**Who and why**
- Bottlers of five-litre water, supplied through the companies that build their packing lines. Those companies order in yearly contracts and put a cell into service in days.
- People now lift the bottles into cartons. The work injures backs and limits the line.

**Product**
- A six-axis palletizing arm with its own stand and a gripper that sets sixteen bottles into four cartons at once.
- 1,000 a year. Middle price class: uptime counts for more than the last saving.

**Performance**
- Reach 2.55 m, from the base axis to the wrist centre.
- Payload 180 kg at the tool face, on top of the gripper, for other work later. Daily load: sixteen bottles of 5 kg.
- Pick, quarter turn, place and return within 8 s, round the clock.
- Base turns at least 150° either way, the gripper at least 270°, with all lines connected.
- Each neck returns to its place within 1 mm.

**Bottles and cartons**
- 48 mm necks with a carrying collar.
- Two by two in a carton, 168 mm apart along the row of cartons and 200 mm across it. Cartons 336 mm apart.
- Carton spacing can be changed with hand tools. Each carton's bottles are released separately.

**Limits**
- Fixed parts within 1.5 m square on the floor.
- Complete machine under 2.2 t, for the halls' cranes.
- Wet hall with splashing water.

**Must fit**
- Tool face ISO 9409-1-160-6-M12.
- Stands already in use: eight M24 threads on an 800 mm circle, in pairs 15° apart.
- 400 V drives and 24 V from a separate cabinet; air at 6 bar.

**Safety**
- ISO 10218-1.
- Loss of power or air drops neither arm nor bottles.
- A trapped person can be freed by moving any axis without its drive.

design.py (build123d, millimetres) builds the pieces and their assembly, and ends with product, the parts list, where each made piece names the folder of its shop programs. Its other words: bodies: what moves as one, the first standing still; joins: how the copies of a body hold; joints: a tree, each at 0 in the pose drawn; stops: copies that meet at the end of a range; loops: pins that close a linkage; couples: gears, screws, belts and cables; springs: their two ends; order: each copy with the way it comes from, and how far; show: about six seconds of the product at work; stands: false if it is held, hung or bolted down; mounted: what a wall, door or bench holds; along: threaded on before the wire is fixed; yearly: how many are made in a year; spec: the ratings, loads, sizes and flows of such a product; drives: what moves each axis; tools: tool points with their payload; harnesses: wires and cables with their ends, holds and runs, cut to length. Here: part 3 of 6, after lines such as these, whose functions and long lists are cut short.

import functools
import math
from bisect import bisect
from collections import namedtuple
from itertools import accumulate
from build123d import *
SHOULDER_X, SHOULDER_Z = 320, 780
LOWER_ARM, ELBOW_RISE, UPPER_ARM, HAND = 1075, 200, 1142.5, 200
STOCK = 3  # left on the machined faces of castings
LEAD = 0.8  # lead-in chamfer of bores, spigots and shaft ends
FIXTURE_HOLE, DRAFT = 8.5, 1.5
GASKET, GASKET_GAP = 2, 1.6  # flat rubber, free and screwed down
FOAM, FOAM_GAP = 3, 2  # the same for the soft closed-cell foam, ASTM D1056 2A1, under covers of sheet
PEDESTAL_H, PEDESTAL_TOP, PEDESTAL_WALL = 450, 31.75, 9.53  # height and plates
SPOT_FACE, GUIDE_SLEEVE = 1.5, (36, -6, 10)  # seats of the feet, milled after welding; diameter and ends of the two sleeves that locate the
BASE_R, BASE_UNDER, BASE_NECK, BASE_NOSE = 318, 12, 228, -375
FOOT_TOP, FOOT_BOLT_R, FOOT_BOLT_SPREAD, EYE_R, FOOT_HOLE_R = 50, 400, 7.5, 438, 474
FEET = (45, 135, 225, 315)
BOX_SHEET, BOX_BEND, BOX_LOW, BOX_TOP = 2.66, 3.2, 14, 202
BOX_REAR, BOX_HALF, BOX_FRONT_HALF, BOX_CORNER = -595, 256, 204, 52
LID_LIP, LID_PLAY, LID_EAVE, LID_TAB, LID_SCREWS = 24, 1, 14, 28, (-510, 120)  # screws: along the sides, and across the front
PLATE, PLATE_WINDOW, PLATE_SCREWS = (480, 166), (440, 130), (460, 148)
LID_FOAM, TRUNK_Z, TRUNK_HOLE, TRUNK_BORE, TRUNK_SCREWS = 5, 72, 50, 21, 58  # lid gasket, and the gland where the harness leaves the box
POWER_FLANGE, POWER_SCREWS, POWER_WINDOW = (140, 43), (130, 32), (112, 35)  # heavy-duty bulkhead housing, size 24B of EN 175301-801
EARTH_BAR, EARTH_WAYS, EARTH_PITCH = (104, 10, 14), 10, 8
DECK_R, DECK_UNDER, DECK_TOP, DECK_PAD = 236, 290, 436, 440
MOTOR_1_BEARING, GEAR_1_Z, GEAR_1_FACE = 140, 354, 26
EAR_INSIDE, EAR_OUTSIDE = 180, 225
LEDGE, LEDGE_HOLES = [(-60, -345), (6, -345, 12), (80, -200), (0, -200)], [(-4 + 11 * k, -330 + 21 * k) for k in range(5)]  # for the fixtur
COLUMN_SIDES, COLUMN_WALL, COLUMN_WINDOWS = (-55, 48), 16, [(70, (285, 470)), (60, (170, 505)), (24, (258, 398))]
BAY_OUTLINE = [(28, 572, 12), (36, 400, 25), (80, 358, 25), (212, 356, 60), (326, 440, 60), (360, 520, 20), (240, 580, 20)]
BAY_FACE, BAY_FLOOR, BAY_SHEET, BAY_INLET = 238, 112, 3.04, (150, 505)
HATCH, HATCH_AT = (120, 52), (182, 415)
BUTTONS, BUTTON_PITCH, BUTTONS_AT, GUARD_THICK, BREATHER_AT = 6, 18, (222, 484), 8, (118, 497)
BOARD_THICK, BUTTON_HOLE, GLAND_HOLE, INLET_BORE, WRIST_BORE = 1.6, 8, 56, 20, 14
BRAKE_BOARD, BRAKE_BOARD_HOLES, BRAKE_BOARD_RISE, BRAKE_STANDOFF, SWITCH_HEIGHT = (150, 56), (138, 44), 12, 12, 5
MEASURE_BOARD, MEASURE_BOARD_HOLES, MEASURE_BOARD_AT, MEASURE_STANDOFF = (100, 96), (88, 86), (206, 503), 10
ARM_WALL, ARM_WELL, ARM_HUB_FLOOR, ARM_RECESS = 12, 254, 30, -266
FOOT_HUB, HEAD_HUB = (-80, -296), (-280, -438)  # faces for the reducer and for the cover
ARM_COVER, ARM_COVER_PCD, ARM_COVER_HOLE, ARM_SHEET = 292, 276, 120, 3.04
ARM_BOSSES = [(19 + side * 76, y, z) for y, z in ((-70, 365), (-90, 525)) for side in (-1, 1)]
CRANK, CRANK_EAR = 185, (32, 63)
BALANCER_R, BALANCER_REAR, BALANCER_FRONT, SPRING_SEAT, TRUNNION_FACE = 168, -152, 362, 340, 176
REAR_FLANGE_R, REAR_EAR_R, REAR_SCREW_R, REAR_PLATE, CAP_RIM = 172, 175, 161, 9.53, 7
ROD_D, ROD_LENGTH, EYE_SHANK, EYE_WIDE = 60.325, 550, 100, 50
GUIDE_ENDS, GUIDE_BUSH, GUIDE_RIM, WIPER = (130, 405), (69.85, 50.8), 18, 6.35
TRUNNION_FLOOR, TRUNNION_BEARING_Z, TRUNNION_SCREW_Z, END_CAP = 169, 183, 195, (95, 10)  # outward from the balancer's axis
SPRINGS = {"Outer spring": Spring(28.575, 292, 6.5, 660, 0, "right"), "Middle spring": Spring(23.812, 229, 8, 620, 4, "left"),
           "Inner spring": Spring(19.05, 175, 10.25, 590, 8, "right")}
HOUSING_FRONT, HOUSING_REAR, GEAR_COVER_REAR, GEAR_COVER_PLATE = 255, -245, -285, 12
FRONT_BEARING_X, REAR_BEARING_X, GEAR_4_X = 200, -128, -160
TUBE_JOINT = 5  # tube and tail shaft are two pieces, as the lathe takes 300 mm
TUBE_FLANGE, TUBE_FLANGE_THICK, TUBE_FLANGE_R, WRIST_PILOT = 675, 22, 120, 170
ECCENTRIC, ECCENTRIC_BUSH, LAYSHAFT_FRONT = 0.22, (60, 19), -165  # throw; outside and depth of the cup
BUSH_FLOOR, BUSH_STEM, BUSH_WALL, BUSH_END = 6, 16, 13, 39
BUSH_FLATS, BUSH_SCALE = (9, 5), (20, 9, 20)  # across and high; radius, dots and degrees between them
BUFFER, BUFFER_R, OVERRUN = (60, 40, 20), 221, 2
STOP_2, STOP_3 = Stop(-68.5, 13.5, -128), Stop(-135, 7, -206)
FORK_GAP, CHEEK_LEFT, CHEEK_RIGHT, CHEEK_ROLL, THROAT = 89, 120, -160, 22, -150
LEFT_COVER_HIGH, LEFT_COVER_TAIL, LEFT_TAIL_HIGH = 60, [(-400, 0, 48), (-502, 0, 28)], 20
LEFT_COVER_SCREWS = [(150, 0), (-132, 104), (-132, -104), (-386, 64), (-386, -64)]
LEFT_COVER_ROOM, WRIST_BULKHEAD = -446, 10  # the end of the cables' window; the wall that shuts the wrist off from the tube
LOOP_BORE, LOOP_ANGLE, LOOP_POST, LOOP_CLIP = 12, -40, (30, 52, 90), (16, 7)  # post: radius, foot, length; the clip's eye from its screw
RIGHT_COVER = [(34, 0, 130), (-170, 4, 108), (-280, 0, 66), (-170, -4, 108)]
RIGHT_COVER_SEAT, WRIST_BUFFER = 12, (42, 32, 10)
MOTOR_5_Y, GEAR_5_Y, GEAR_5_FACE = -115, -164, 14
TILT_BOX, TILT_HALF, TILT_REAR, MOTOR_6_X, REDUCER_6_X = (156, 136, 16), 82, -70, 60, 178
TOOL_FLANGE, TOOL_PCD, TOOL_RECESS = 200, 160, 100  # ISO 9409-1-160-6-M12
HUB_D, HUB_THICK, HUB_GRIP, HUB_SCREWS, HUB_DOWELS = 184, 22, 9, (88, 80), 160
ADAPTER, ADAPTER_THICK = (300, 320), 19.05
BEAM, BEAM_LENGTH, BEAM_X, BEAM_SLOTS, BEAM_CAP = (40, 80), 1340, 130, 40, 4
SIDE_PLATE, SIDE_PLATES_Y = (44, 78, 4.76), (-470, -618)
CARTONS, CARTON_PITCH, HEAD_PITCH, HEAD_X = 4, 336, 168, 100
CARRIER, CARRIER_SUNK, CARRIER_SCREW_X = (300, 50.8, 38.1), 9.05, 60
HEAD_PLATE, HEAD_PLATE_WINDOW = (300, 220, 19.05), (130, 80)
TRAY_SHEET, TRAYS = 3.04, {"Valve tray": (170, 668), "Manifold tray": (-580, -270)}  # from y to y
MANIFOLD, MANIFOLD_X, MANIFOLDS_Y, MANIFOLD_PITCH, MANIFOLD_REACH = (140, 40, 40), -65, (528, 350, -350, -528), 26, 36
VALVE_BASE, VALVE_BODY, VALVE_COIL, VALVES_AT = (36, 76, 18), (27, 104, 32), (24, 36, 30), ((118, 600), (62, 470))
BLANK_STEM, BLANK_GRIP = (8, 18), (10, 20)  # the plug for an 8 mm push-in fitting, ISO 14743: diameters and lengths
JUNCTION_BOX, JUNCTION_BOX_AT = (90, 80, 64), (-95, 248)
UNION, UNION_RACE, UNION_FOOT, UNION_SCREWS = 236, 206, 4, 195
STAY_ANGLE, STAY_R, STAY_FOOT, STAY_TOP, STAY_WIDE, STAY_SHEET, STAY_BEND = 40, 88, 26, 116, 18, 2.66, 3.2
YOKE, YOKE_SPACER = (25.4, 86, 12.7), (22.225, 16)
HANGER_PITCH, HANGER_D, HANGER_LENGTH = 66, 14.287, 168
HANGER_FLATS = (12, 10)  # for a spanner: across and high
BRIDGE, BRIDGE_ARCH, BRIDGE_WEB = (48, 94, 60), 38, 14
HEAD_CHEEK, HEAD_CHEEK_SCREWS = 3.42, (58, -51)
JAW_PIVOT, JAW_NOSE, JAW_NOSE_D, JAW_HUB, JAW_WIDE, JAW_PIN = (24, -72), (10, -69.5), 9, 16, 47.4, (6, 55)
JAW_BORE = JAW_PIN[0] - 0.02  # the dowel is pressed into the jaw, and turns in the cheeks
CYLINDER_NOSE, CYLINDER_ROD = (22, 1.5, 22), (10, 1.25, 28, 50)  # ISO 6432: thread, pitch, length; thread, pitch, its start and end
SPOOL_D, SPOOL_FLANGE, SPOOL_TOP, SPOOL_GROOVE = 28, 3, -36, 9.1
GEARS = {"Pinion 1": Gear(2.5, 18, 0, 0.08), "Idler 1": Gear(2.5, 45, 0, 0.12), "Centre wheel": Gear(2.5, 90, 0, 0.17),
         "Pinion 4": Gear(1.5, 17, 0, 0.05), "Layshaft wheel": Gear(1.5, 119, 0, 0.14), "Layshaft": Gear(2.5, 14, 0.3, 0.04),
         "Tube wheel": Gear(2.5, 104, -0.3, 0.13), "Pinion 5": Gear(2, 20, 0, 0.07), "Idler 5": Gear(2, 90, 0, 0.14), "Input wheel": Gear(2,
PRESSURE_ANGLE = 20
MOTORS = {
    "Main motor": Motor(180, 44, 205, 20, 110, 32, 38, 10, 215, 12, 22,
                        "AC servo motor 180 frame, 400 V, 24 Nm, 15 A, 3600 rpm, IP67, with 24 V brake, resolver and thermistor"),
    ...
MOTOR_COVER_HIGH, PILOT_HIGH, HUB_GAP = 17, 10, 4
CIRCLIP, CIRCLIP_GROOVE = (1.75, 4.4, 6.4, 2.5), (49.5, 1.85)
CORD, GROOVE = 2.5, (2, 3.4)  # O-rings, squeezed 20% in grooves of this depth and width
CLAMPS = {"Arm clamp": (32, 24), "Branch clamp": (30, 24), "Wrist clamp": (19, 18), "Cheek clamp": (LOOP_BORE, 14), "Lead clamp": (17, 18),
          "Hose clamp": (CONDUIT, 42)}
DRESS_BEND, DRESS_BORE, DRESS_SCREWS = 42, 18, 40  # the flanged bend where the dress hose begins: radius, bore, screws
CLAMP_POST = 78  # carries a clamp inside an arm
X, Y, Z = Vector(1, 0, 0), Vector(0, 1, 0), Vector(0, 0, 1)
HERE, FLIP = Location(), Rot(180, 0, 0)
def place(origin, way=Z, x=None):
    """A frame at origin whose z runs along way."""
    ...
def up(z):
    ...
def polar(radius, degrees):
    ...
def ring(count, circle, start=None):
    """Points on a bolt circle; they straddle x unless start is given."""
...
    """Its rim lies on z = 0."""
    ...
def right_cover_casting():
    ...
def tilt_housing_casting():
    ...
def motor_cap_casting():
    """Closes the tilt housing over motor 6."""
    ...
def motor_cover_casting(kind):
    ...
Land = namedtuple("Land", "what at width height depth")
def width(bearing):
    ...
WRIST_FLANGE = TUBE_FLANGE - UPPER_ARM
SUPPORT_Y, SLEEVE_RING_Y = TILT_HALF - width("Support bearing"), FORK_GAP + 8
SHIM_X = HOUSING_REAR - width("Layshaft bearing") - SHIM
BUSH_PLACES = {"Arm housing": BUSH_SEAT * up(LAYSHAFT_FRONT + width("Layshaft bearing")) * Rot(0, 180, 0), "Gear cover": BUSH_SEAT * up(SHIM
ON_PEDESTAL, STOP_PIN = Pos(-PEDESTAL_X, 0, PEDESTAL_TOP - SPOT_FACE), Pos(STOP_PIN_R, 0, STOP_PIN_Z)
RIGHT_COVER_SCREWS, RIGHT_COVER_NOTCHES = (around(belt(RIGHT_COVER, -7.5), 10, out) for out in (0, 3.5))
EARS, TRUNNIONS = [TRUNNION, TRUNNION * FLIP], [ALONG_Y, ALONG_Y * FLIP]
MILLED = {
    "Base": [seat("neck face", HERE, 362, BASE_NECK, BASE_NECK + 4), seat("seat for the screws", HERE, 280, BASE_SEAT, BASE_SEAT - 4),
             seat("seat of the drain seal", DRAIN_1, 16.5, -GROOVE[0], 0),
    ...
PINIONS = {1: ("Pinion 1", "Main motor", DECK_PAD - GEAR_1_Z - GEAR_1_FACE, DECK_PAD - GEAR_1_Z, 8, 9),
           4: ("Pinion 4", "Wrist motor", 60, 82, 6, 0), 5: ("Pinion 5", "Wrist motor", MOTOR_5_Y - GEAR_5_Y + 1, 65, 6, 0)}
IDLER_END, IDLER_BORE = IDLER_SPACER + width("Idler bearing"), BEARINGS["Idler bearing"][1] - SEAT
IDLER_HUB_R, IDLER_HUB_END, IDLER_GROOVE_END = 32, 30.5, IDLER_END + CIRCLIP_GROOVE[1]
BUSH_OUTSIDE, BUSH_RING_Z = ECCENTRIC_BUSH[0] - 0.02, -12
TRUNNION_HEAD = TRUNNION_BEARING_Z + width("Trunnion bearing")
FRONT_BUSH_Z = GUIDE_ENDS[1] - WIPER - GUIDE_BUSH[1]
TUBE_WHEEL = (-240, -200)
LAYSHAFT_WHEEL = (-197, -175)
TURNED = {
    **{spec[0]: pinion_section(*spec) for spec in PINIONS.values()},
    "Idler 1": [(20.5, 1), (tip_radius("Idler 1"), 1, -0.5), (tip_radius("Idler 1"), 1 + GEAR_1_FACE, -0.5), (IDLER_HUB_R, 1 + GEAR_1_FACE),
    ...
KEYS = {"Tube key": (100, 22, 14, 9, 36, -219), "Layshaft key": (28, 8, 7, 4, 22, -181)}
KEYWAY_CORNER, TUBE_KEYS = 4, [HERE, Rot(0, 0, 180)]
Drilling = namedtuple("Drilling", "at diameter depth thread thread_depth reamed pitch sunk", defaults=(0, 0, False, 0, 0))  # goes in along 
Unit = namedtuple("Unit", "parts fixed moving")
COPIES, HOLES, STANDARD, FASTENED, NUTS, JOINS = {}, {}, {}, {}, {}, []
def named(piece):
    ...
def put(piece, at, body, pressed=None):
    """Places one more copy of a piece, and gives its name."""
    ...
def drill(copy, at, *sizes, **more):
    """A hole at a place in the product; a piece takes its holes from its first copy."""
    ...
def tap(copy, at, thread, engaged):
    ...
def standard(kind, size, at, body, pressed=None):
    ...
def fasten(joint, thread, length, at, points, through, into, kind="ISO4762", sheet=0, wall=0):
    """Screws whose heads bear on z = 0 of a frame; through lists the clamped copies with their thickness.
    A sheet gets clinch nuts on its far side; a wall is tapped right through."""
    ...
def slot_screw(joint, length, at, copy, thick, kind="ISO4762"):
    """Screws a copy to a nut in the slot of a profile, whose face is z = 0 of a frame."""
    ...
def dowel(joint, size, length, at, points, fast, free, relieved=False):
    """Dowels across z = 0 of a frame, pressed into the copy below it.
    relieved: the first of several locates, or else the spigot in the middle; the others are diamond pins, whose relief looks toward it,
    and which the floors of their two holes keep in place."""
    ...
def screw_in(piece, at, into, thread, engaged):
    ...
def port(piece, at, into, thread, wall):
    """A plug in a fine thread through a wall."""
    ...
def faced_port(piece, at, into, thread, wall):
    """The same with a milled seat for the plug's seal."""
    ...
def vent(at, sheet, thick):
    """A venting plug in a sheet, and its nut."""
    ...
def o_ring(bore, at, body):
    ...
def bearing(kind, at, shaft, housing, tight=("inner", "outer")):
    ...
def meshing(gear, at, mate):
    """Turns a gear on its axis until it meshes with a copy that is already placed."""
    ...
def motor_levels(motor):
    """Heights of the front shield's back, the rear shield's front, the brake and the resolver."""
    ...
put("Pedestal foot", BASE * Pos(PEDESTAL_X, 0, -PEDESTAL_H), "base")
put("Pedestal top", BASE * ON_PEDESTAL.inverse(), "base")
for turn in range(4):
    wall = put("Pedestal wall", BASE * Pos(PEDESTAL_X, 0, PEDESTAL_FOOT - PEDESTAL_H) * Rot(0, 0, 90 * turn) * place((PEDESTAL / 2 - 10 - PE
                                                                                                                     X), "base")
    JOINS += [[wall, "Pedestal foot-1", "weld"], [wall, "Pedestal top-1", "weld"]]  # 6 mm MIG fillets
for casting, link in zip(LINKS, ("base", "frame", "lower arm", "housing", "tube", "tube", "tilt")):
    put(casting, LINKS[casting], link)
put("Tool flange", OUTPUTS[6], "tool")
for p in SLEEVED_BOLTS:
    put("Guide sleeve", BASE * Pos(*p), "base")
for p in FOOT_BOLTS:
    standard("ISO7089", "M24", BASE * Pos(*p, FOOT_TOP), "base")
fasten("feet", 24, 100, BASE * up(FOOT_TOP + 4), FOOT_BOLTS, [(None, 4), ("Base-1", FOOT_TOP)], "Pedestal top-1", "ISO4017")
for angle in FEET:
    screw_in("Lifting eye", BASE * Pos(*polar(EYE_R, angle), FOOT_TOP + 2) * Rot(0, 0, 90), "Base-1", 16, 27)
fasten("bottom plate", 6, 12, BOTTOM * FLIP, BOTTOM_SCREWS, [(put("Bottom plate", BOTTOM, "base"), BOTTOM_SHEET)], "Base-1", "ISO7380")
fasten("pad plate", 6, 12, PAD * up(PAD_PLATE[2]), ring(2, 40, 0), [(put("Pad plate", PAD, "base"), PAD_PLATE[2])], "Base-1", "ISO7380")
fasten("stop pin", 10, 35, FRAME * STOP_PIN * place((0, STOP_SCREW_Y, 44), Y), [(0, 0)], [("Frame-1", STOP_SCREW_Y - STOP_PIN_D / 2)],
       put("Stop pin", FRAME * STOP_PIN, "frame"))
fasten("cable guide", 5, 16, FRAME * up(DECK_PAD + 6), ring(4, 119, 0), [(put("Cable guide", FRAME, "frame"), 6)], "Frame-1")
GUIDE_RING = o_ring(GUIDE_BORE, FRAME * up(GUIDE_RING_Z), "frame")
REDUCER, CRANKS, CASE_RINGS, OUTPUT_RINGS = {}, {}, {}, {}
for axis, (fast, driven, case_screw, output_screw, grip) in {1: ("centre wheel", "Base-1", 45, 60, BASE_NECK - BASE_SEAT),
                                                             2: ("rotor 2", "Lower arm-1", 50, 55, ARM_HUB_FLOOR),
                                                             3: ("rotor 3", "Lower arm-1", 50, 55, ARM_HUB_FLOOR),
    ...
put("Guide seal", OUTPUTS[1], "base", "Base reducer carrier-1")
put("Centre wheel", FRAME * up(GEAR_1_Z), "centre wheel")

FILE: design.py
fasten("centre wheel", 6, 35, FRAME * up(GEAR_1_Z + GEAR_1_FACE), ring(6, 125), [("Centre wheel-1", GEAR_1_FACE - 4)], REDUCER[1].moving)
INPUT_5 = WRIST * place((0, GEAR_5_Y, 0), -Y)
put("Input wheel", INPUT_5, "input wheel", REDUCER[5].moving)
put("Wheel washer", INPUT_5 * up(GEAR_5_FACE), "input wheel")
fasten("input wheel", 8, 20, INPUT_5 * up(GEAR_5_FACE + 2), [(0, 0)], [(None, 2.5)], REDUCER[5].moving)
IDLERS = {}
for axis, at, mate, holder in ((1, FRAME * IDLER_1, "Centre wheel-1", "Frame-1"), (5, WRIST * IDLER_5, "Input wheel-1", "Wrist housing-1")):
    gear = put(f"Idler {axis}", meshing(f"Idler {axis}", at, mate), f"idler {axis}")
    spacer, pin = put("Idler spacer", at, COPIES[holder].body), put("Idler pin", at, COPIES[holder].body, holder)
    clip = put("Circlip", at * up(IDLER_GROOVE_END - CIRCLIP[0]), f"idler {axis}")
    IDLERS[axis] = gear, bearing("Idler bearing", at * up(IDLER_SPACER), pin, gear), clip, spacer, pin
    drill(holder, at, 20, IDLER_PIN_DEPTH + 1, 0, 0, True)
    fasten(f"idler {axis}", 8, 60, at * up(IDLER_END - 5), [(0, 0)], [(None, IDLER_END - 5 + IDLER_PIN_DEPTH)], holder)

# Axis 4; the faces of tail shaft and gear cover are closed with flange sealant, which is not drawn
SPINDLE, CASE = TUBE * ALONG_X, HOUSING * AXIS_4
fasten("tail shaft", 10, 35, SPINDLE * up(TUBE_JOINT - 18) * FLIP, ring(8, 120), [(put("Tail shaft", SPINDLE, "tube"), 18)], "Arm tube-1")
put("Gear cover", CASE, "housing")
FRONT_BEARING = bearing("Front bearing", CASE * up(FRONT_BEARING_X), "Arm tube-1", "Arm housing-1")
REAR_BEARING = bearing("Rear bearing", CASE * up(REAR_BEARING_X) * FLIP, "Tail shaft-1", "Arm housing-1")
put("Front seal", CASE * up(HOUSING_FRONT) * FLIP, "housing", "Arm housing-1")
put("Rear seal", CASE * up(GEAR_COVER_REAR), "housing", "Gear cover-1")
put("Wheel spacer", SPINDLE, "tube")
put("Tube wheel", SPINDLE, "tube", "Tail shaft-1")  # the locknut sets the taper bearings while the wheel is still warm
for turn in TUBE_KEYS:
    put("Tube key", SPINDLE * turn, "tube", "Tail shaft-1")  # keys, dowels, bought bushes and seals are tight by their own tolerances, and drawn nominal
put("Locknut", SPINDLE * up(TUBE_WHEEL[0]) * FLIP, "tube")
LAY = meshing("Layshaft", HOUSING * LAYSHAFT, "Tube wheel-1")
put("Layshaft", LAY, "layshaft")
put("Layshaft key", LAY, "layshaft", "Layshaft-1")
put("Layshaft wheel", LAY, "layshaft", "Layshaft-1")
LAY_BUSHES, BUSH_RINGS, BUSH_LOCKS = [], [], []
for holder, at in BUSH_PLACES.items():
    face, (radius, dots, step) = CASE * at * up(-BUSH_FLOOR - BUSH_WALL) * Rot(0, 180, 0), BUSH_SCALE
    LAY_BUSHES.append(put("Eccentric bush", CASE * at, "housing"))
    BUSH_RINGS.append(o_ring(BUSH_STEM, CASE * at * up(BUSH_RING_Z), "housing"))
    BUSH_LOCKS += [standard("ISO7089", "M12", face, "housing"), standard("ISO4032", "M12", face * up(2.5), "housing")]
    drill(f"{holder}-1", CASE * at * up(-BUSH_FLOOR), BUSH_STEM, BUSH_WALL + 1, reamed=True, sunk=BUSH_STEM + 3)  # its mouth leads the O-ring in
    drill(LAY_BUSHES[-1], CASE * at * Pos(0, 3, -BUSH_END) * FLIP, 2, 1)  # marks the throw
    for angle in row(dots, step):
        drill(f"{holder}-1", face * Pos(*polar(radius, 90 + angle), STOCK), 2, STOCK)
LAY_BEARINGS = [bearing("Layshaft bearing", LAY * up(LAYSHAFT_FRONT + width("Layshaft bearing")) * FLIP, "Layshaft-1", LAY_BUSHES[0]),
                bearing("Layshaft bearing", LAY * up(HOUSING_REAR - width("Layshaft bearing")), "Layshaft-1", LAY_BUSHES[1])]
put("Shim ring", HOUSING * LAYSHAFT * up(SHIM_X), "housing")
CASE_RIM = around(belt(GEAR_CASE, -7.5), 14)
fasten("gear cover", 6, 25, CASE * up(HOUSING_REAR - GEAR_COVER_PLATE) * FLIP, [(u, -v) for k, (u, v) in enumerate(CASE_RIM) if k % 7],
       [("Gear cover-1", GEAR_COVER_PLATE)], "Arm housing-1")
dowel("dowels 4", 6, 14, CASE * up(HOUSING_REAR) * FLIP, [(u, -v) for u, v in CASE_RIM[::7]], "Arm housing-1", "Gear cover-1", True)

# Motors
MOTOR, O_RINGS, MOTOR_COVERS = {}, {}, {}
for axis, mount in MOTOR_MOUNTS.items():
    kind, holder = mount.kind, f"{mount.casting}-1"
    motor, at, still = MOTORS[kind], world(mount), COPIES[holder].body
    shaft = meshing(f"Pinion {axis}", at, {1: "Idler 1-1", 4: "Layshaft wheel-1", 5: "Idler 5-1"}[axis]) if axis in PINIONS else at
    housing, stator, brake, resolver = (put(f"{kind} {part}", at, still) for part in ("housing", "stator", "brake", "resolver"))
    rotor = put(f"{kind} rotor", shaft, f"rotor {axis}")
    bearings = [put(f"{kind} bearing", at * up(z), still) for z in (10, motor_levels(motor)[1])]
    MOTOR[axis] = Unit([housing, stator, rotor, brake, resolver, *bearings], stator, rotor)
    O_RINGS[axis] = o_ring(motor.pilot, at * up(-PILOT_HIGH / 2), still)
    fasten(f"motor {axis}", motor.screw, {12: 40, 10: 30, 8: 25}[motor.screw], at * up(motor.flange), ring(4, motor.pcd), [(housing, motor.flange)], holder)
    if axis in PINIONS:
        name, _, _, end, thread, sunk = PINIONS[axis]
        put(name, shaft, f"rotor {axis}")
        fasten(f"pinion {axis}", thread, {1: 55, 4: 65, 5: 45}[axis], shaft * up(sunk - end) * FLIP, [(0, 0)], [(None, end - sunk - motor.reach)], rotor)
    if axis < 6:
        MOTOR_COVERS[axis] = put("Main motor cover" if axis < 4 else "Wrist motor cover", at * up(motor.length), still)
        corners = [(p.X, p.Y) for p in ((Rot(0, 0, 90 * k) * Pos(motor.width / 2 - 10, motor.width / 2 - motor.corner - 4)).position for k in range(4))]
        fasten(f"motor cover {axis}", 5, 25, at * up(motor.length + MOTOR_COVER_HIGH), corners, [(MOTOR_COVERS[axis], MOTOR_COVER_HIGH)], housing, "ISO7380")

# Covers of the lower arm, and threads for the user's equipment
for joint, hub, faces in (("foot cover", ALONG_Y, FOOT_HUB), ("head cover", ARM_HEAD, HEAD_HUB)):
    at = ARM * hub * up(faces[1]) * FLIP
    fasten(joint, 6, 12, at * up(ARM_SHEET), ring(6, ARM_COVER_PCD), [(put("Arm cover", at, "lower arm"), ARM_SHEET)], "Lower arm-1", "ISO7380")
    put("Grommet", at, "lower arm")
for at in FRAME_BOSSES:
    tap("Frame-1", FRAME * at, 6, 6)
for p in grid(174, 28):
    tap("Arm tube-1", TUBE * EQUIPMENT_PAD * Pos(*p), 6, 8)
tap("Arm housing-1", HOUSING * CASE_BOSS, 8, 8)
tap("Arm housing-1", HOUSING * SYNC_PAD * up(2.5), 6, 6)
tap("Lower arm-1", ARM * up(LOWER_ARM) * Rot(0, -STOP_3.angle, 0) * place((BUFFER_R, STOP_3.y + 28, 10), Y), 8, 10)
tap("Wrist housing-1", WRIST * Rot(-36, 0, 0) * place((WRIST_FLANGE + 12, TUBE_FLANGE_R - 1, 0), Y), 8, 8)
for p in ARM_BOSSES:
    tap("Lower arm-1", ARM * place(p, Y), 10, 10)

# Balancer
put("Balancer housing", BALANCER, "balancer")
TRUNNION_PARTS = []
for k, side in enumerate(TRUNNIONS, 1):  # each screw clamps pin, inner ring and spacer to the housing
    at = BALANCER * side
    pin, spacer = put("Trunnion pin", at, "balancer"), put("Trunnion spacer", at, "balancer")
    rings = bearing("Trunnion bearing", at * up(TRUNNION_BEARING_Z), pin, "Frame-1", ())
    fasten(f"trunnion {k}", 16, 45, at * up(TRUNNION_SCREW_Z), [(0, 0)], [(None, TRUNNION_SCREW_Z - TRUNNION_FLOOR)], "Balancer housing-1", wall=21)
    for p in ring(2, 38):
        tap(pin, at * Pos(*p, TRUNNION_HEAD + 6), 6, 8)  # for a puller
    TRUNNION_PARTS.append((pin, rings, spacer, put("End cap", at * up(EAR_OUTSIDE), "frame", "Frame-1")))
fasten("rod guide", 10, 30, BALANCER * up(BALANCER_FRONT + GUIDE_RIM), ring(6, 150), [(put("Rod guide", BALANCER, "balancer"), GUIDE_RIM)],
       "Balancer housing-1")
for z in (GUIDE_ENDS[0], FRONT_BUSH_Z):
    put("Guide bush", BALANCER * up(z), "balancer", "Rod guide-1")
put("Rod wiper", BALANCER * up(GUIDE_ENDS[1] - WIPER), "balancer", "Rod guide-1")
REAR = BALANCER * up(BALANCER_REAR) * FLIP
fasten("rear ears", 16, 30, REAR * up(REAR_PLATE), ring(2, 2 * REAR_EAR_R, 0), [(put("Rear plate", REAR, "balancer"), REAR_PLATE)], "Balancer housing-1")
fasten("rear plate", 8, 25, REAR * up(REAR_PLATE), [p for k, p in enumerate(ring(8, 2 * REAR_SCREW_R, 0)) if k % 4], [("Rear plate-1", REAR_PLATE)],
       "Balancer housing-1")
fasten("balancer cap", 8, 16, REAR * up(REAR_PLATE + CAP_RIM), ring(4, 156, 0), [(put("Balancer cap", REAR * up(REAR_PLATE), "balancer"), CAP_RIM)],
       "Rear plate-1")
put("Piston", PISTON, "rod")
fasten("piston", 24, 60, PISTON * up(-25) * FLIP, [(0, 0)], [(None, 25)], put("Piston rod", PISTON, "rod"), "ISO4017")
for name, spring in SPRINGS.items():
    put(name, PISTON * up(spring.step), "balancer")
tap(put("Rod eye", EYE, "rod"), EYE * up(-EYE_SHANK) * FLIP, 24, 30)
tap("Piston rod-1", EYE * up(-EYE_SHANK), 24, 40)
put("Rod stud", EYE * up(30 - EYE_SHANK), "rod")  # eye and piston bolt are tightened against each other to 550 Nm, which preloads it with 140 kN
for piece in ("Crank pin", "Crank sleeve"):
    put(piece, ARM * CRANK_PIN, "lower arm", "Lower arm-1")
CRANK_END = ARM * CRANK_PIN * up(CRANK_EAR[1])
put("Crank washer", CRANK_END, "lower arm")
fasten("crank pin", 16, 30, CRANK_END * up(5), [(0, 0)], [(None, 7)], "Crank pin-1", "ISO4017")
tap("Crank pin-1", ARM * CRANK_PIN * up(-CRANK_EAR[1] - 8) * FLIP, 16, 20)  # for a puller
EYE_BEARING = bearing("Eye bearing", EYE * ALONG_Y * up(-width("Eye bearing") / 2), "Crank pin-1", "Rod eye-1")

# Wrist; its gears run in oil. A gland toward the tube and gaskets under left cover and motor cap shut the motors' room, which breathes through a membrane.
# The right cover is closed with flange sealant, which is not drawn
WRIST_SCREWS = ring(10, 214)
fasten("wrist", 12, 40, SPINDLE * up(TUBE_FLANGE - TUBE_FLANGE_THICK) * FLIP, WRIST_SCREWS, [("Arm tube-1", TUBE_FLANGE_THICK)], "Wrist housing-1")
dowel("wrist dowel", 10, 24, SPINDLE * up(TUBE_FLANGE), [(-107, 0)], "Arm tube-1", "Wrist housing-1")
fasten("support sleeve", 6, 16, WRIST * ALONG_Y * up(CHEEK_LEFT + 6), ring(6, 144), [(put("Support sleeve", WRIST * ALONG_Y, "tube"), 6)], "Wrist housing-1",
       "ISO7380")
SLEEVE_RING = o_ring(126, WRIST * ALONG_Y * up(SLEEVE_RING_Y), "tube")
SUPPORT_BEARING = bearing("Support bearing", WRIST * ALONG_Y * up(SUPPORT_Y), "Support sleeve-1", "Tilt housing-1", ["outer"])
LEFT, RIGHT = WRIST * ALONG_Y * up(CHEEK_LEFT + GASKET_GAP), WRIST * ALONG_Y * up(CHEEK_RIGHT) * FLIP
CAP = TILT * ALONG_X * up(TILT_REAR - GASKET_GAP) * FLIP
fasten("left cover", 6, 25, LEFT * up(10), LEFT_COVER_SCREWS,
       [(put("Left cover", LEFT, "tube"), 10), (put("Left cover gasket", LEFT * up(-GASKET), "tube"), GASKET_GAP)], "Wrist housing-1")
tap("Left cover-1", LEFT * Pos(*LEFT_COVER_TAIL[1][:2], LEFT_TAIL_HIGH), 6, 9)  # for a hose bracket
fasten("right cover", 6, 25, RIGHT * up(RIGHT_COVER_SEAT), RIGHT_COVER_SCREWS, [(put("Right cover", RIGHT, "tube"), RIGHT_COVER_SEAT)], "Wrist housing-1")
fasten("motor cap", 5, 16, CAP * up(6), grid(138, 104), [(put("Motor cap", CAP, "tilt"), 6), (put("Motor cap gasket", CAP * up(-GASKET), "tilt"), GASKET_GAP)],
       "Tilt housing-1")
WRIST_INLET = WRIST * ALONG_X * up(WRIST_FLANGE - 7 + WRIST_BULKHEAD) * FLIP
put("Wrist gland", WRIST_INLET, "tube", "Wrist housing-1")
WRIST_VENT = faced_port("Breather", WRIST * place((-376, -130, 0), -Y), "Wrist housing-1", 12, 56)
for angle in (108, 288):  # what runs into the open rear of the tube drains ahead of the wrist
    drill("Arm tube-1", TUBE * Rot(angle, 0, 0) * place((TUBE_FLANGE - TUBE_FLANGE_THICK - 9, 91, 0), Y), 6, 16)
POST = TILT * Rot(0, -LOOP_ANGLE, 0) * place((*LOOP_POST[:2], 0), Y)
CLIP = POST * up(LOOP_POST[2])
fasten("loop clip", 6, 12, CLIP * up(2), [(0, 0)], [(put("Loop clip", CLIP, "tilt"), 2)], screw_in("Loop post", POST, MOTOR[6].parts[0], 6, 8), "ISO7380")

# Buffers and oil plugs
for casting, seats in (("Frame", BUFFERS_2), ("Arm housing", BUFFERS_3)):
    for at in seats:
        buffer = put("Buffer", LINKS[casting] * at, COPIES[f"{casting}-1"].body)
        fasten(buffer, 8, 16, LINKS[casting] * at * up(3), [(0, 0)], [(buffer, 3)], f"{casting}-1", "ISO7380")
for at in BUFFERS_5:
    screw_in("Wrist buffer", WRIST * at, "Wrist housing-1", 6, 6)
faced_port("Drain coupling", FRAME * AXIS_2 * Pos(0, 139, 97), "Frame-1", 16, 34)
OIL_PLUGS = {"Frame": [AXIS_2 * Pos(-20, -120, 97), place((-130, -40, DECK_TOP)), TRAIN_1 * place((305, -50, 336), -Z), LEVEL_PLUG],
             "Arm housing": [ALONG_Y * Pos(0, 112, -105), *[AXIS_4 * Pos(*p, -124) for p in ((100, 150), (150, 135))]]}
for casting, places in OIL_PLUGS.items():
    for at in places:
        faced_port("Oil plug", LINKS[casting] * at, f"{casting}-1", 16, 44 if at is LEVEL_PLUG else 27)
port("Taper plug", BASE * DRAIN_1_PLUG, "Base-1", 16, 12)  # seals in its thread
drill("Base-1", BASE * DRAIN_1_PLUG, 10, 49)
drill("Base-1", BASE * DRAIN_1, 8, 19)
drill("Base reducer carrier-1", BASE * DRAIN_1 * FLIP, 8, 33)  # the reducer's own drain port
DRAIN_RING = standard("ORING", f"11x{CORD}", BASE * DRAIN_1 * up(-GROOVE[0] / 2), "base")
for casting, places in (("Right cover", PLUGS_5), ("Tilt housing", PLUGS_6)):
    for at in places:
        faced_port("Wrist oil plug", COPIES[f"{casting}-1"].at * at, f"{casting}-1", 10, 21)

ZERO_HOLES = {"Base": [place((0, 180, 214), Y)],
              "Frame": [ZERO_1, Pos(SHOULDER_X, 0, SHOULDER_Z) * radial(10, 238, -45)],
              "Lower arm": [radial(10, 152, -100), up(LOWER_ARM) * radial(90, 172, -300)],
              "Arm housing": [radial(90, 198, -220), place((240, -122, ELBOW_RISE), -Y)],
              "Arm tube": [place((300, -94, 0), -Y)],
              "Wrist housing": [place((RIGHT_COVER[0][0], -134, RIGHT_COVER[0][2]))],
              "Tilt housing": [place((RIGHT_COVER[0][0], -56, TILT_BOX[1] / 2))]}
for casting, places in ZERO_HOLES.items():
    for at in places:
        drill(f"{casting}-1", LINKS[casting] * at, 6, 7, 0, 0, True)
drill("Tool flange-1", TOOL * place((HAND - 8, -TOOL_FLANGE / 2, 0), -Y), 6, 7, 0, 0, True)

# Holes by which the large castings are screwed to the machine's table, as place and depth
FIXTURES = {"Pedestal top": [(ON_PEDESTAL * Pos(*polar(460, angle + side * 9), SPOT_FACE), PEDESTAL_TOP + 1) for angle in FEET for side in (-1, 1)],
            "Base": [(Pos(*polar(FOOT_HOLE_R, angle), FOOT_TOP + 2), 42) for angle in FEET],
            "Frame": [*((Pos(*p, 416), 21) for p in ((-304, -60), (-262, -60), (-258, -98))), *((Pos(*p, 410), 21) for p in LEDGE_HOLES),
                      (place((301, -10, 1029), Y), 25), (place((-448, 35, 428), Y), 46),
                      *((place((x, COLUMN_SIDES[1], z), Y), COLUMN_SIDES[1] - COLUMN_SIDES[0] + 1) for x, z in ((400, 500), (350, 470)))],
            "Lower arm": [(hub * Pos(x, 0, inner + STOCK), ARM_HUB_FLOOR + 7) for hub, (inner, _) in ((ALONG_Y, FOOT_HUB), (ARM_HEAD, HEAD_HUB))
                          for x in (-60, 60)],
            "Balancer housing": [*((Pos(*p, BALANCER_FRONT - 2), 26) for p in ring(4, 218)), (place((184, 9, 85), Y), 19), (place((-176, 9, 65), Y), 19)],
            "Arm housing": [*((Plane.XZ.location * Pos(*polar(222, angle), 232), 33) for angle in (-28, -4)),
                            (place((-203, -84, 22), -X), 19)],
            "Arm tube": [*((ALONG_X * Pos(*p, TUBE_JOINT - STOCK) * FLIP, 33) for p in ring(4, 100)),
                         *((ALONG_X * Pos(*p, TUBE_FLANGE + STOCK), 26) for angle in (72, 144) for p in ring(2, 224, angle))],
            "Wrist housing": [*((place((THROAT, *p), X), 48) for p in grid(24, 24)), *((place((-415, -124, z), -Y), 44) for z in (-22, 22))]}
FIXTURE_HOLES = {casting: [Drilling(at, FIXTURE_HOLE, depth) for at, depth in places] for casting, places in FIXTURES.items()}
for casting, holes in FIXTURE_HOLES.items():
    HOLES[casting] += holes
for casting, count in (("Balancer housing", 4), ("Wrist housing", 6)):  # those that open into a closed room are plugged
    for hole in FIXTURE_HOLES[casting][:count]:
        owner = COPIES[f"{casting}-1"]
        tap(f"{casting}-1", owner.at * hole.at, 10, 14)
        standard("ISO4026", "M10x10", owner.at * hole.at * up(-4), owner.body)

# Connector box: a welded tub, closed by gaskets under its lid and its plate and by a gland round the harness
BOX_WALL_HIGH = BOX_TOP - BOX_BEND - BOX_LOW - BOX_SHEET
BOX_MIDDLE = BOX_LOW + BOX_SHEET + BOX_WALL_HIGH / 2
BOX_FRONT, BOX_BACK = (BASE * place((x, 0, BOX_MIDDLE), -X, -Y) for x in (BASE_NOSE - BOX_SHEET, BOX_REAR))
BOX_PLATE, TRUNK = BOX_BACK * up(FOAM_GAP), BOX_FRONT * Pos(0, TRUNK_Z - BOX_MIDDLE)
TUB = [put("Box floor", BASE * up(BOX_LOW), "base"), put("Box wall", BASE * up(BOX_MIDDLE), "base"), put("Box back", BOX_BACK * up(-BOX_SHEET), "base")]
JOINS += [[a, b, "weld"] for a, b in zip(TUB, TUB[1:] + TUB[:1])]  # TIG, tight all along
fasten("box", 6, 16, BOX_FRONT, grid(344, 110), [("Box wall-1", BOX_SHEET)], "Base-1")
fasten("trunk gland", 5, 12, TRUNK * up(6), grid(TRUNK_SCREWS, TRUNK_SCREWS), [(put("Trunk gland", TRUNK, "base"), 6)], "Box wall-1", sheet=BOX_SHEET)
fasten("connector plate", 5, 10, BOX_PLATE * up(BOX_SHEET), grid(*PLATE_SCREWS) + grid(180, PLATE_SCREWS[1]),
       [(put("Connector plate", BOX_PLATE, "base"), BOX_SHEET), (put("Plate gasket", BOX_PLATE * up(-FOAM), "base"), FOAM_GAP)], "Box back-1", "ISO7380",
       BOX_SHEET)
put("Box lid", BASE * up(BOX_TOP), "base")
JOINS.append([put("Lid gasket", BASE * up(BOX_TOP - LID_FOAM), "base"), "Box lid-1", "glue"])  # self-adhesive
for x, y in ((LID_SCREWS[0], BOX_HALF - BOX_SHEET - LID_TAB / 2), (BASE_NOSE - BOX_SHEET - LID_TAB / 2, LID_SCREWS[1])):
    for side in (-1, 1):
        tab = put("Lid tab", BASE * Pos(x, side * y, BOX_TOP - BOX_BEND - BOX_SHEET), "base")
        JOINS.append([tab, "Box wall-1", "weld"])
        fasten("lid", 5, 12, BASE * up(BOX_TOP + BOX_SHEET), [(x, side * y)], [("Box lid-1", BOX_SHEET), ("Lid gasket-1", BOX_BEND)], tab, "ISO7380", BOX_SHEET)
POWER_IN, SIGNAL_IN, AIR_IN = (BOX_PLATE * Pos(*p, BOX_SHEET) for p in ((0, -36), (135, -10), (-135, -10)))
EARTH = BOX_PLATE * Pos(110, 44) * FLIP
EARTH_STUD = standard("STUD", "M6x12", EARTH * up(-BOX_SHEET), "base", "Connector plate-1")
drill("Connector plate-1", EARTH, 6, BOX_SHEET + 1)
EARTH_NUT = standard("ISO7040", "M6", EARTH * up(1), "base")  # a ring terminal lies under it
BASE_EARTH = BOX_FRONT * Pos(-172, 0)
fasten("earth", 6, 16, BASE_EARTH * up(1), [(0, 0)], [(None, 1), ("Box wall-1", BOX_SHEET)], "Base-1")  # likewise
fasten("power socket", 4, 10, POWER_IN * up(5), grid(*POWER_SCREWS), [(put("Power socket", POWER_IN, "base"), 5)], "Connector plate-1", sheet=BOX_SHEET)
fasten("signal socket", 3, 8, SIGNAL_IN * up(3), grid(28, 28), [(put("Signal socket", SIGNAL_IN, "base"), 3)], "Connector plate-1", sheet=BOX_SHEET)
fasten("air inlet", 3, 8, AIR_IN * up(3), grid(28, 28), [(put("Air inlet", AIR_IN, "base"), 3)], "Connector plate-1", sheet=BOX_SHEET)
BOX_VENT = vent(BOX_PLATE * Pos(190, -40, BOX_SHEET), "Connector plate-1", BOX_SHEET)
BAR = BOX_PLATE * Pos(-5, 48) * FLIP
fasten("earth bar", 5, 10, BAR * up(-BOX_SHEET) * FLIP, ring(2, EARTH_BAR[0] - 12, 0), [("Connector plate-1", BOX_SHEET)], put("Earth bar", BAR, "base"), "ISO7380")

# Boards; the z of the bay points into it
BAY = FRAME * Plane.XZ.offset(-BAY_FACE - FOAM_GAP - BAY_SHEET).location


def outside(points, rise=0):
    return BAY * up(-rise) * FLIP, [(u, -v) for u, v in points]


put("Bay cover", BAY, "frame")
INLET = FRAME * ALONG_X * Pos(*BAY_INLET, 30)
put("Bay gland", INLET, "frame", "Frame-1")
fasten("bay cover", 5, 12, *outside(around(inset(outline(BAY_OUTLINE), 7.5), 8)),
       [("Bay cover-1", BAY_SHEET), (put("Bay gasket", BAY * up(BAY_SHEET), "frame"), FOAM_GAP)], "Frame-1", "ISO7380")
put("Battery hatch", BAY * Pos(*HATCH_AT, -BAY_SHEET - FOAM_GAP), "frame")
fasten("hatch", 4, 10, *outside(grid(HATCH[0] - 14, HATCH[1] - 20, HATCH_AT), BAY_SHEET + FOAM_GAP),
       [("Battery hatch-1", BAY_SHEET), (put("Hatch gasket", BAY * Pos(*HATCH_AT, -FOAM_GAP), "frame"), FOAM_GAP)], "Bay cover-1", "ISO7380", BAY_SHEET)
for u in row(BUTTONS, BUTTON_PITCH):
    put("Button boot", BAY * Pos(BUTTONS_AT[0] + u, BUTTONS_AT[1]), "frame")
BAY_VENT = vent(BAY * Pos(*BREATHER_AT) * FLIP, "Bay cover-1", BAY_SHEET)
put("Button guard", BAY * Pos(*BUTTONS_AT, -GUARD_THICK), "frame")
fasten("guard", 4, 16, *outside([(BUTTONS_AT[0] + u, BUTTONS_AT[1] + 14) for u in (-36, 36)], GUARD_THICK), [("Button guard-1", GUARD_THICK)], "Bay cover-1",
       "ISO7380", BAY_SHEET)
BRAKES = BAY * Pos(BUTTONS_AT[0], BUTTONS_AT[1] + BRAKE_BOARD_RISE)
put("Brake board", BRAKES * up(BRAKE_STANDOFF + BOARD_THICK) * Rot(0, 180, 0), "frame")
for p in grid(*BRAKE_BOARD_HOLES):
    post = standard("STANDOFF", f"M3x{BRAKE_STANDOFF}", BRAKES * Pos(*p), "frame", "Bay cover-1")
    drill("Bay cover-1", BRAKES * Pos(*p) * FLIP, 4.2, BAY_SHEET + 2, 0, 0, True)
    fasten("brake board", 3, 8, BRAKES * up(BRAKE_STANDOFF + BOARD_THICK), [p], [(None, BOARD_THICK)], post)
MEASURES = FRAME * place((MEASURE_BOARD_AT[0], BAY_FLOOR, MEASURE_BOARD_AT[1]), Y, -X)
put("Measurement board", MEASURES * up(MEASURE_STANDOFF), "frame")
for p in grid(*MEASURE_BOARD_HOLES):
    post = screw_in("Board pillar", MEASURES * Pos(*p), "Frame-1", 3, 6)
    FASTENED.setdefault("measurement board", []).append(standard("ISO4762", "M3x8", MEASURES * Pos(*p, MEASURE_STANDOFF + BOARD_THICK), "frame"))
BATTERY = FRAME * place((HATCH_AT[0], 200, HATCH_AT[1]), Y, -X)
fasten("battery", 4, 10, BATTERY * up(3), [(-36, 0), (36, 0)], [(put("Battery", BATTERY, "frame"), 3)], "Frame-1")

# Cable clamps; those inside the arms are screwed from outside, through the wall and its boss
CLAMP = {}
for name, mount in CLAMP_MOUNTS.items():
    (bore, high), at, holder = CLAMPS[mount.kind], world(mount), f"{mount.casting}-1"
    points, hidden = [(0, side * (bore / 2 + 9)) for side in (-1, 1)], name in ("foot", "head")
    CLAMP[name] = put(f"Inner {mount.kind.lower()}" if hidden else mount.kind, at, COPIES[holder].body)
    if hidden:
        fasten(f"{name} clamp", 6, 90, at * up(-CLAMP_POST) * FLIP, points, [(holder, CLAMP_POST)], CLAMP[name])
    else:
        top = high + bore / 2 + 7
        fasten(f"{name} clamp", 6, 5 * round(top / 5) + 10, at * up(top), points, [(CLAMP[name], top)], holder)
fasten("dress bend", 5, 12, TUBE * DRESS_FOOT * up(4), ring(2, DRESS_SCREWS), [(put("Conduit bend", TUBE * DRESS_FOOT, "tube"), 4)], "Arm tube-1")
drill("Arm tube-1", TUBE * DRESS_FOOT, DRESS_BORE, 30)

# Gripper frame: each carton has its own head plate, on two cross bars that are set along the beams' slots
BEAM_TOP = -HUB_THICK - ADAPTER_THICK
BEAM_MIDDLE, CARRIER_TOP, TRAY_TOP = BEAM_TOP - BEAM[1] / 2, BEAM_TOP - BEAM[1], BEAM_TOP + TRAY_SHEET
PLATE_TOP = CARRIER_TOP - CARRIER[2]
PLATE_UNDER = PLATE_TOP - HEAD_PLATE[2]
fasten("adapter hub", 12, 25, GRIPPER * up(-HUB_GRIP) * FLIP, ring(6, TOOL_PCD, 0), [(put("Adapter hub", GRIPPER, "tool"), HUB_GRIP)], "Tool flange-1")
dowel("tool dowel", 12, 20, GRIPPER * FLIP, [(0, TOOL_PCD / 2)], "Tool flange-1", "Adapter hub-1", True)
dowel("gripper dowels", 10, 20, GRIPPER * up(-HUB_THICK) * FLIP, ring(2, HUB_DOWELS, 30), "Adapter hub-1", put("Adapter plate", GRIPPER * up(BEAM_TOP), "tool"),
      True)
for p in grid(*HUB_SCREWS):
    standard("ISO7089", "M12", GRIPPER * Pos(*p, BEAM_TOP) * FLIP, "tool")
fasten("gripper", 12, 40, GRIPPER * up(BEAM_TOP - 2.5) * FLIP, grid(*HUB_SCREWS), [(None, 2.5), ("Adapter plate-1", ADAPTER_THICK)], "Adapter hub-1",
       wall=HUB_THICK)
CROSS_Y, CARTONS_Y = BEAM_LENGTH / 2 - BEAM[0] / 2, row(CARTONS, CARTON_PITCH)[::-1]
for y in (-CROSS_Y, CROSS_Y):
    put("End beam", GRIPPER * place((0, y, BEAM_MIDDLE), X), "tool")
for half, order in ((GRIPPER, 1), (GRIPPER * Rot(0, 0, 180), -1)):
    beam = put("Long beam", half * place((BEAM_X, 0, BEAM_MIDDLE), Y), "tool")
    for end, side in zip(named("End beam")[::order], (-1, 1)):
        fasten(f"ends of {beam}", 8, 60, half * place((BEAM_X + BEAM[0] / 2, side * CROSS_Y, BEAM_MIDDLE), X), ring(2, BEAM_SLOTS), [(beam, BEAM[0])], end, "ISO7380")
        put("Beam cap", half * place((BEAM_X, side * BEAM_LENGTH / 2, BEAM_MIDDLE), Y * side), "tool", beam)
    for y in row(4, 80):
        slot_screw("adapter", 30, half * Pos(BEAM_X, y, BEAM_TOP), "Adapter plate-1", ADAPTER_THICK)
for y in SIDE_PLATES_Y:
    at = GRIPPER * place((-BEAM_X - BEAM[0] / 2, y, BEAM_MIDDLE), -X)
    plate = put("Side plate", at, "tool")
    for p in ring(2, BEAM_SLOTS):
        slot_screw("side plates", 16, at * Pos(*p) * Rot(0, 0, 90), plate, SIDE_PLATE[2], "ISO7380")
for y in CARTONS_Y:
    plate = put("Head plate", GRIPPER * Pos(0, y, PLATE_UNDER), "tool")
    for at in (GRIPPER * Pos(0, y + off) for off in row(2, HEAD_PITCH)):
        bar = put("Cross bar", at * up(PLATE_TOP), "tool")
        fasten("head plates", 8, 35, at * up(PLATE_UNDER) * FLIP, ring(2, 2 * CARRIER_SCREW_X, 0), [(plate, HEAD_PLATE[2])], bar)
        for x in (-BEAM_X, BEAM_X):
            slot_screw("cross bars", 40, at * Pos(x, 0, CARRIER_TOP) * FLIP, bar, CARRIER[2] - CARRIER_SUNK)

# Bottle heads: each hangs from its yoke by two rods. Air pushes the spool down, which spreads both jaws; the cylinder's spring shuts them.
Head = namedtuple("Head", "at bridge barrel rod spool cheeks jaws pins hangers yoke spacer")
HEADS, HALVES, YOKE_TOP = {}, [HERE, Rot(0, 0, 180)], HANGER_LENGTH + YOKE[2]
for k, p in enumerate((p for y in CARTONS_Y for p in sorted(grid(2 * HEAD_X, HEAD_PITCH, (0, y)))), 1):
    at = GRIPPER * Pos(*p, PLATE_UNDER - YOKE_SPACER[1] - YOKE_TOP) * HALVES[p[0] > 0]
    head = HEADS[k] = Head(at, put("Head bridge", at * ALONG_X, "tool"), put("Cylinder barrel", at, "tool"), put("Cylinder rod", at, f"spool {k}"),
                           put("Jaw spool", at, f"spool {k}"), [], [], [], [], put("Head yoke", at * up(HANGER_LENGTH), "tool"),
                           put("Yoke spacer", at * up(YOKE_TOP), "tool"))
    drill(head.bridge, at, CYLINDER_NOSE[0] - CYLINDER_NOSE[1], BRIDGE_WEB + 6, CYLINDER_NOSE[0], BRIDGE_WEB + 3, pitch=CYLINDER_NOSE[1])
    drill(head.spool, at * up(SPOOL_TOP), 8.8, 20, CYLINDER_ROD[0], 17, pitch=CYLINDER_ROD[1])
    fasten("heads", 12, 45, at * up(HANGER_LENGTH) * FLIP, [(0, 0)], [(head.yoke, YOKE[2]), (None, YOKE_SPACER[1])], f"Head plate-{(k + 3) // 4}", "ISO4017",
           wall=HEAD_PLATE[2])
    for side, half in zip("ab", (at * turn for turn in HALVES)):
        face = half * ALONG_X * up(BRIDGE[0] / 2)
        head.cheeks.append(put("Head cheek", face, "tool"))
        fasten(head.cheeks[-1], 5, 14, face * Pos(0, HEAD_CHEEK_SCREWS[1], HEAD_CHEEK), ring(2, HEAD_CHEEK_SCREWS[0], 0), [(head.cheeks[-1], HEAD_CHEEK)],
               head.bridge, "ISO7380")
        for u in (-JAW_PIVOT[0], JAW_PIVOT[0]):
            drill(head.cheeks[-1], face * Pos(u, JAW_PIVOT[1], HEAD_CHEEK), JAW_PIN[0] + 0.1, HEAD_CHEEK + 1, reamed=True)
        head.jaws.append(put("Jaw", half * ALONG_X, f"jaw {k}{side}"))
        drill(head.jaws[-1], half * ALONG_X * Pos(*JAW_PIVOT, JAW_WIDE / 2), JAW_BORE, JAW_WIDE + 1, reamed=True)
        head.pins.append(standard("ISO2338", "{}x{}".format(*JAW_PIN), half * ALONG_X * Pos(*JAW_PIVOT, -JAW_PIN[1] / 2), f"jaw {k}{side}", head.jaws[-1]))
        foot = half * Pos(0, HANGER_PITCH / 2)
        tap(head.bridge, foot, 10, 16)
        head.hangers.append(put("Hanger", foot * FLIP, "tool"))
        fasten(head.yoke, 6, 20, foot * up(YOKE_TOP), [(0, 0)], [(head.yoke, YOKE[2])], head.hangers[-1])

# On the gripper's two trays: a manifold for each carton, two twin valves and the junction box, all screwed from below
for tray, (start, end) in TRAYS.items():
    put(tray, GRIPPER * up(BEAM_TOP), "tool")
    for p in ((-BEAM_X, start + 14), (BEAM_X, start + 14), (-BEAM_X, end - 14), (BEAM_X, min(end - 14, VALVES_AT[1][1]))):
        slot_screw("trays", 14, GRIPPER * Pos(*p, BEAM_TOP), f"{tray}-1", TRAY_SHEET, "ISO7380")
ON_TRAY = {tray: [] for tray in TRAYS}
COIL_SEATS = [turn * Pos(0, (VALVE_BODY[1] + VALVE_COIL[1]) / 2, VALVE_BASE[2] + 1) for turn in HALVES]
for piece, places, screws in (("Manifold", [(MANIFOLD_X, y) for y in MANIFOLDS_Y], [(-30, 0), (50, 0)]), ("Valve", VALVES_AT, [(-22, -20), (-22, 20)]),
                              ("Junction box", [JUNCTION_BOX_AT], [(0, -28), (32, 28)])):
    for p in places:
        at, tray = GRIPPER * Pos(*p, TRAY_TOP), "Valve tray" if p[1] > 0 else "Manifold tray"
        unit = [put(piece, at, "tool"), *(put("Valve coil", at * coil, "tool") for coil in COIL_SEATS if piece == "Valve")]
        fasten(tray, 4, 10, at * up(-TRAY_SHEET) * FLIP, [(u, -v) for u, v in screws], [(f"{tray}-1", TRAY_SHEET)], unit[0], "ISO7380")
        ON_TRAY[tray].append(unit)
VALVE_SUPPLY = [place((0, side * (VALVE_BASE[1] / 2 + 14), VALVE_BASE[2] / 2), Y * side) for side in (-1, 1)]  # in, and on to the next valve
SUPPLY_END = COPIES["Valve-1"].at * VALVE_SUPPLY[0]  # a plug shuts the gallery of the last valve
drill("Valve-1", SUPPLY_END, *BLANK_STEM)
ON_TRAY["Valve tray"].append([put("Blanking plug", SUPPLY_END, "tool", "Valve-1")])

# Rotary union: its inner ring turns with the gripper, and a stay on the tilt housing keeps the outer ring still
UNION_OUTLETS = [Pos(x, 102, BEAM_TOP - 4) * FLIP for x in (24, -24)]  # air, cable
UNION_INLETS = [place((x, 132, 14), Vector(0, *polar(1, 25))) for x in (10, -10)]
UNION_PARTS = [put("Union rotor", GRIPPER, "tool"), put("Union stator", GRIPPER, "tilt")]
fasten("union", 5, 30, GRIPPER * up(BEAM_TOP) * FLIP, ring(4, UNION_SCREWS), [("Adapter plate-1", ADAPTER_THICK)], UNION_PARTS[0])
for at in UNION_OUTLETS:
    drill("Adapter plate-1", GRIPPER * at * up(-4), 20, ADAPTER_THICK + 1)
STAY = GRIPPER * Rot(0, 0, STAY_ANGLE)
put("Union stay", STAY * Plane.XZ.location, "tilt")
fasten("stay", 5, 10, TILT * STAY_PAD * up(STAY_SHEET), ring(2, 16, 0), [("Union stay-1", STAY_SHEET)], "Tilt housing-1", "ISO7380")
fasten("stay foot", 5, 10, STAY * up(STAY_FOOT + STAY_SHEET), [(UNION / 2 - 8, 0)], [("Union stay-1", STAY_SHEET)], UNION_PARTS[1], "ISO7380")

# ---------------------------------------------------------------- features that many pieces share


def drill_holes(piece):
    """Cuts a piece's holes: drilled with a 118 degree point, threads at their major diameter."""
    for batch in ([h for h in HOLES.get(piece, []) if h.reamed == reamed] for reamed in (True, False)):
        tools = []
        for hole in batch:
            r = hole.diameter / 2 - 0.1 * hole.reamed
            wide, deep = (hole.diameter / 2, hole.depth) if hole.reamed else (hole.thread / 2, hole.thread_depth)
            mouth = [(wide, 0), (wide, -deep), (r, -deep)] if wide else [(r, 0)]
            if hole.sunk:
                mouth[:1] = [(hole.sunk / 2, 0), (wide, wide - hole.sunk / 2)]
            foot = [] if hole.reamed else [(r, -hole.depth)]
            tools.append(hole.at * Solid.revolve(Plane.XZ * outline([(0, 0), *mouth, *foot, (0, -hole.depth - 0.6 * r)]), 360, Axis.Z))
        if tools:
            add(tools, mode=CUT)


def mill_seats(piece):
    for cut in MILLED[piece]:
        if isinstance(cut, Land):
            pad(panel(cut.width, cut.height, 10), 0, cut.depth, cut.at, mode=CUT)
        elif cut.fit and not cut.spigot:
            r = cut.diameter / 2
            spin([(0, 0), (r, 0), (r, cut.depth - LEAD), (r + LEAD + 0.2, cut.depth + 0.2), (0, cut.depth + 0.2)], cut.at, CUT)
        else:
            sleeve(cut.spigot, cut.diameter, 0, cut.depth, cut.at, CUT)


def machined(piece, casting):
    with BuildPart() as part:
        add(casting)
        mill_seats(piece)
        drill_holes(piece)
    return part.part


def turned(piece):
    with BuildPart() as part:
        spin(TURNED[piece])
        drill_holes(piece)
    return part.part


def flat(piece, face, thick, windows=()):
    with BuildPart() as part:
        pad(face, 0, thick)
        for window in windows:
            pad(window, 0, thick, mode=CUT)
        drill_holes(piece)
    return part.part


def cut_teeth(name, low, high):
    """Cuts involute gaps between two heights; a tooth stands on +x."""
    module, teeth, shift, backlash = GEARS[name]
    pressure, pitch = math.radians(PRESSURE_ANGLE), pitch_radius(name)
    base, root, tip = pitch * math.cos(pressure), pitch - module * (1.25 - shift), tip_radius(name) + 0.2

    def flank(radius, tooth, side):
        roll = math.acos(min(base / radius, 1))
        half = (module * (math.pi / 2 + 2 * shift * math.tan(pressure)) - backlash) / (2 * pitch) + math.tan(pressure) - pressure - math.tan(roll) + roll
        return polar(radius, 360 * tooth / teeth + side * math.degrees(half))

    start, rim = max(base, root), []
    for tooth in range(teeth):
        for side in (-1, 1):
            rim.append(Edge.make_three_point_arc(*(flank(r, tooth, side) for r in (start, (start + tip) / 2, tip))))
            if root < base:
                rim.append(Edge.make_line(flank(root, tooth, side), flank(base, tooth, side)))
        rim += [Edge.make_line(flank(tip, tooth, -1), flank(tip, tooth, 1)), Edge.make_line(flank(root, tooth, 1), flank(root, tooth + 1, -1))]
    pad(Face(Wire.make_circle(tip + 1), [Wire(rim)]), low, high, mode=CUT)


def cut_keyway(wide, to, turns=HERE):
    pad(panel(to, wide, 0, (to / 2, 0)), -300, 300, turns, mode=CUT)


def keyway(key):
    """Width of a hub's keyway, and its depth from the axis."""
    shaft, wide, high, sunk, _, _ = KEYS[key]
    return wide, shaft / 2 + high - sunk + 0.3


def key_shape(key, mode=Mode.ADD, turn=HERE):
    shaft, wide, high, sunk, long, middle = KEYS[key]
    face = panel(wide, long + 2 * KEYWAY_CORNER, KEYWAY_CORNER) if mode == CUT else panel(wide, long, -0.4)
    pad(face, 0, high, turn * place((shaft / 2 - sunk, 0, middle), X), mode=mode)


def folded(path, thick, radius):
    """The section of a sheet bent along a path; the metal lies to the left of it."""
    ways = [(Vector(*b) - Vector(*a)).normalized() for a, b in zip(path, path[1:])]
    near, far = [], []
    for point, before, after in zip(path, [ways[0], *ways], [*ways, ways[-1]]):
        turn = before.cross(after).Z
        across = Vector(*point) + Z.cross(before + after) * (thick / (1 + before.dot(after)))
        near.append((*point, turn and radius + thick * (turn > 0)))
        far.append((across.X, across.Y, turn and radius + thick * (turn < 0)))
    return outline(near + far[::-1])


# ---------------------------------------------------------------- made pieces


def make_base():
    return machined("Base", base_casting())


def make_frame():
    return machined("Frame", frame_casting())


def make_lower_arm():
    return machined("Lower arm", lower_arm_casting())


def make_balancer_housing():
    return machined("Balancer housing", balancer_housing_casting())


def make_rod_eye():
    return machined("Rod eye", rod_eye_casting())


def make_arm_housing():
    return machined("Arm housing", arm_housing_casting())


def make_gear_cover():
    return machined("Gear cover", gear_cover_casting())


def make_arm_tube():
    return machined("Arm tube", arm_tube_casting())


def make_wrist_housing():
    return machined("Wrist housing", wrist_housing_casting())


def make_left_cover():
    return machined("Left cover", left_cover_casting())


def make_right_cover():
    return machined("Right cover", right_cover_casting())


def make_tilt_housing():
    return machined("Tilt housing", tilt_housing_casting())


def make_motor_cap():
    return machined("Motor cap", motor_cap_casting())


def make_idler_pin():
    return turned("Idler pin")


def make_idler_spacer():
    return turned("Idler spacer")


def make_wheel_spacer():
    return turned("Wheel spacer")


def make_cable_guide():
    return turned("Cable guide")


def make_stop_pin():
    return turned("Stop pin")


def make_trunnion_pin():
    return turned("Trunnion pin")


def make_trunnion_spacer():
    return turned("Trunnion spacer")


def make_guide_sleeve():
    return turned("Guide sleeve")


def make_crank_pin():
    return turned("Crank pin")


def make_crank_sleeve():
    return turned("Crank sleeve")


def make_piston():
    return turned("Piston")


def make_rod_guide():
    return turned("Rod guide")


BUSH_FLAT_CUTS = [Pos(side * (BUSH_FLATS[0] / 2 + 5), 0, BUSH_FLATS[1] - BUSH_END) * FLIP for side in (-1, 1)]


def make_eccentric_bush():
    with BuildPart() as part:
        add(turned("Eccentric bush"))
        mill_seats("Eccentric bush")
        pad(panel(10, 22, 4), 0, BUSH_FLATS[1], BUSH_FLAT_CUTS, mode=CUT)
    return part.part


def make_adapter_hub():
    with BuildPart() as part:
        spin(TURNED["Adapter hub"])
        mill_seats("Adapter hub")
        drill_holes("Adapter hub")
    return part.part


def make_balancer_cap():
    return turned("Balancer cap")


def make_support_sleeve():
    return turned("Support sleeve")


def make_tool_flange():
    return turned("Tool flange")


HANGER_FLAT_CUTS = [Pos(side * (HANGER_FLATS[0] / 2 + 5), 0, HANGER_FLATS[1] - HANGER_LENGTH) * FLIP for side in (-1, 1)]


def make_hanger():
    with BuildPart() as part:
        add(turned("Hanger"))
        pad(panel(10, 22, 4), 0, HANGER_FLATS[1], HANGER_FLAT_CUTS, mode=CUT)
    return part.part


def make_main_motor_cover():
    return machined("Main motor cover", motor_cover_casting("Main motor"))


def make_wrist_motor_cover():
    return machined("Wrist motor cover", motor_cover_casting("Wrist motor"))


def pinion(axis):
    name, kind, start, end, _, _ = PINIONS[axis]
    motor = MOTORS[kind]
    with BuildPart() as part:
        spin(TURNED[name])
        cut_teeth(name, -end, -start)
        pad(panel(motor.shaft, motor.key, 0, (motor.shaft / 2, 0)), 4 - motor.reach, 0, mode=CUT)  # slot for the motor's key
    return part.part


def make_pinion_1():
    return pinion(1)


def make_pinion_4():
    return pinion(4)


def make_pinion_5():
    return pinion(5)

# Heights between which each wheel has its teeth, and its keyway
WHEELS = {"Idler 1": (1, 1 + GEAR_1_FACE, None), "Idler 5": (10, IDLER_END, None), "Centre wheel": (0, GEAR_1_FACE, None),
          "Input wheel": (0, GEAR_5_FACE, (6, 12.8)),
          "Tube wheel": (*TUBE_WHEEL, (*keyway("Tube key"), TUBE_KEYS)), "Layshaft wheel": (*LAYSHAFT_WHEEL, keyway("Layshaft key"))}


def wheel(name):
    low, high, slot = WHEELS[name]
    with BuildPart() as part:
        spin(TURNED[name])
        if slot:
            cut_keyway(*slot)
        drill_holes(name)
        cut_teeth(name, low, high)
    return part.part


def make_idler_1():
    return wheel("Idler 1")


def make_idler_5():
    return wheel("Idler 5")


def make_centre_wheel():
    return wheel("Centre wheel")


def make_input_wheel():
    return wheel("Input wheel")


def make_tube_wheel():
    return wheel("Tube wheel")


def make_layshaft_wheel():
    return wheel("Layshaft wheel")


def make_layshaft():
    with BuildPart() as part:
        spin(TURNED["Layshaft"])
        key_shape("Layshaft key", CUT)
        cut_teeth("Layshaft", HOUSING_REAR, LAYSHAFT_WHEEL[0])
    return part.part


def make_tail_shaft():
    with BuildPart() as part:
        spin(TURNED["Tail shaft"])
        for turn in TUBE_KEYS:
            key_shape("Tube key", CUT, turn)
        drill_holes("Tail shaft")
    return part.part


def make_piston_rod():
    return flat("Piston rod", disc(ROD_D), ROD_LENGTH)


def make_rear_plate():
    return flat("Rear plate", rear_flange(), REAR_PLATE, [disc(110)])


def make_arm_cover():
    return flat("Arm cover", disc(ARM_COVER), ARM_SHEET, [disc(ARM_COVER_HOLE)])
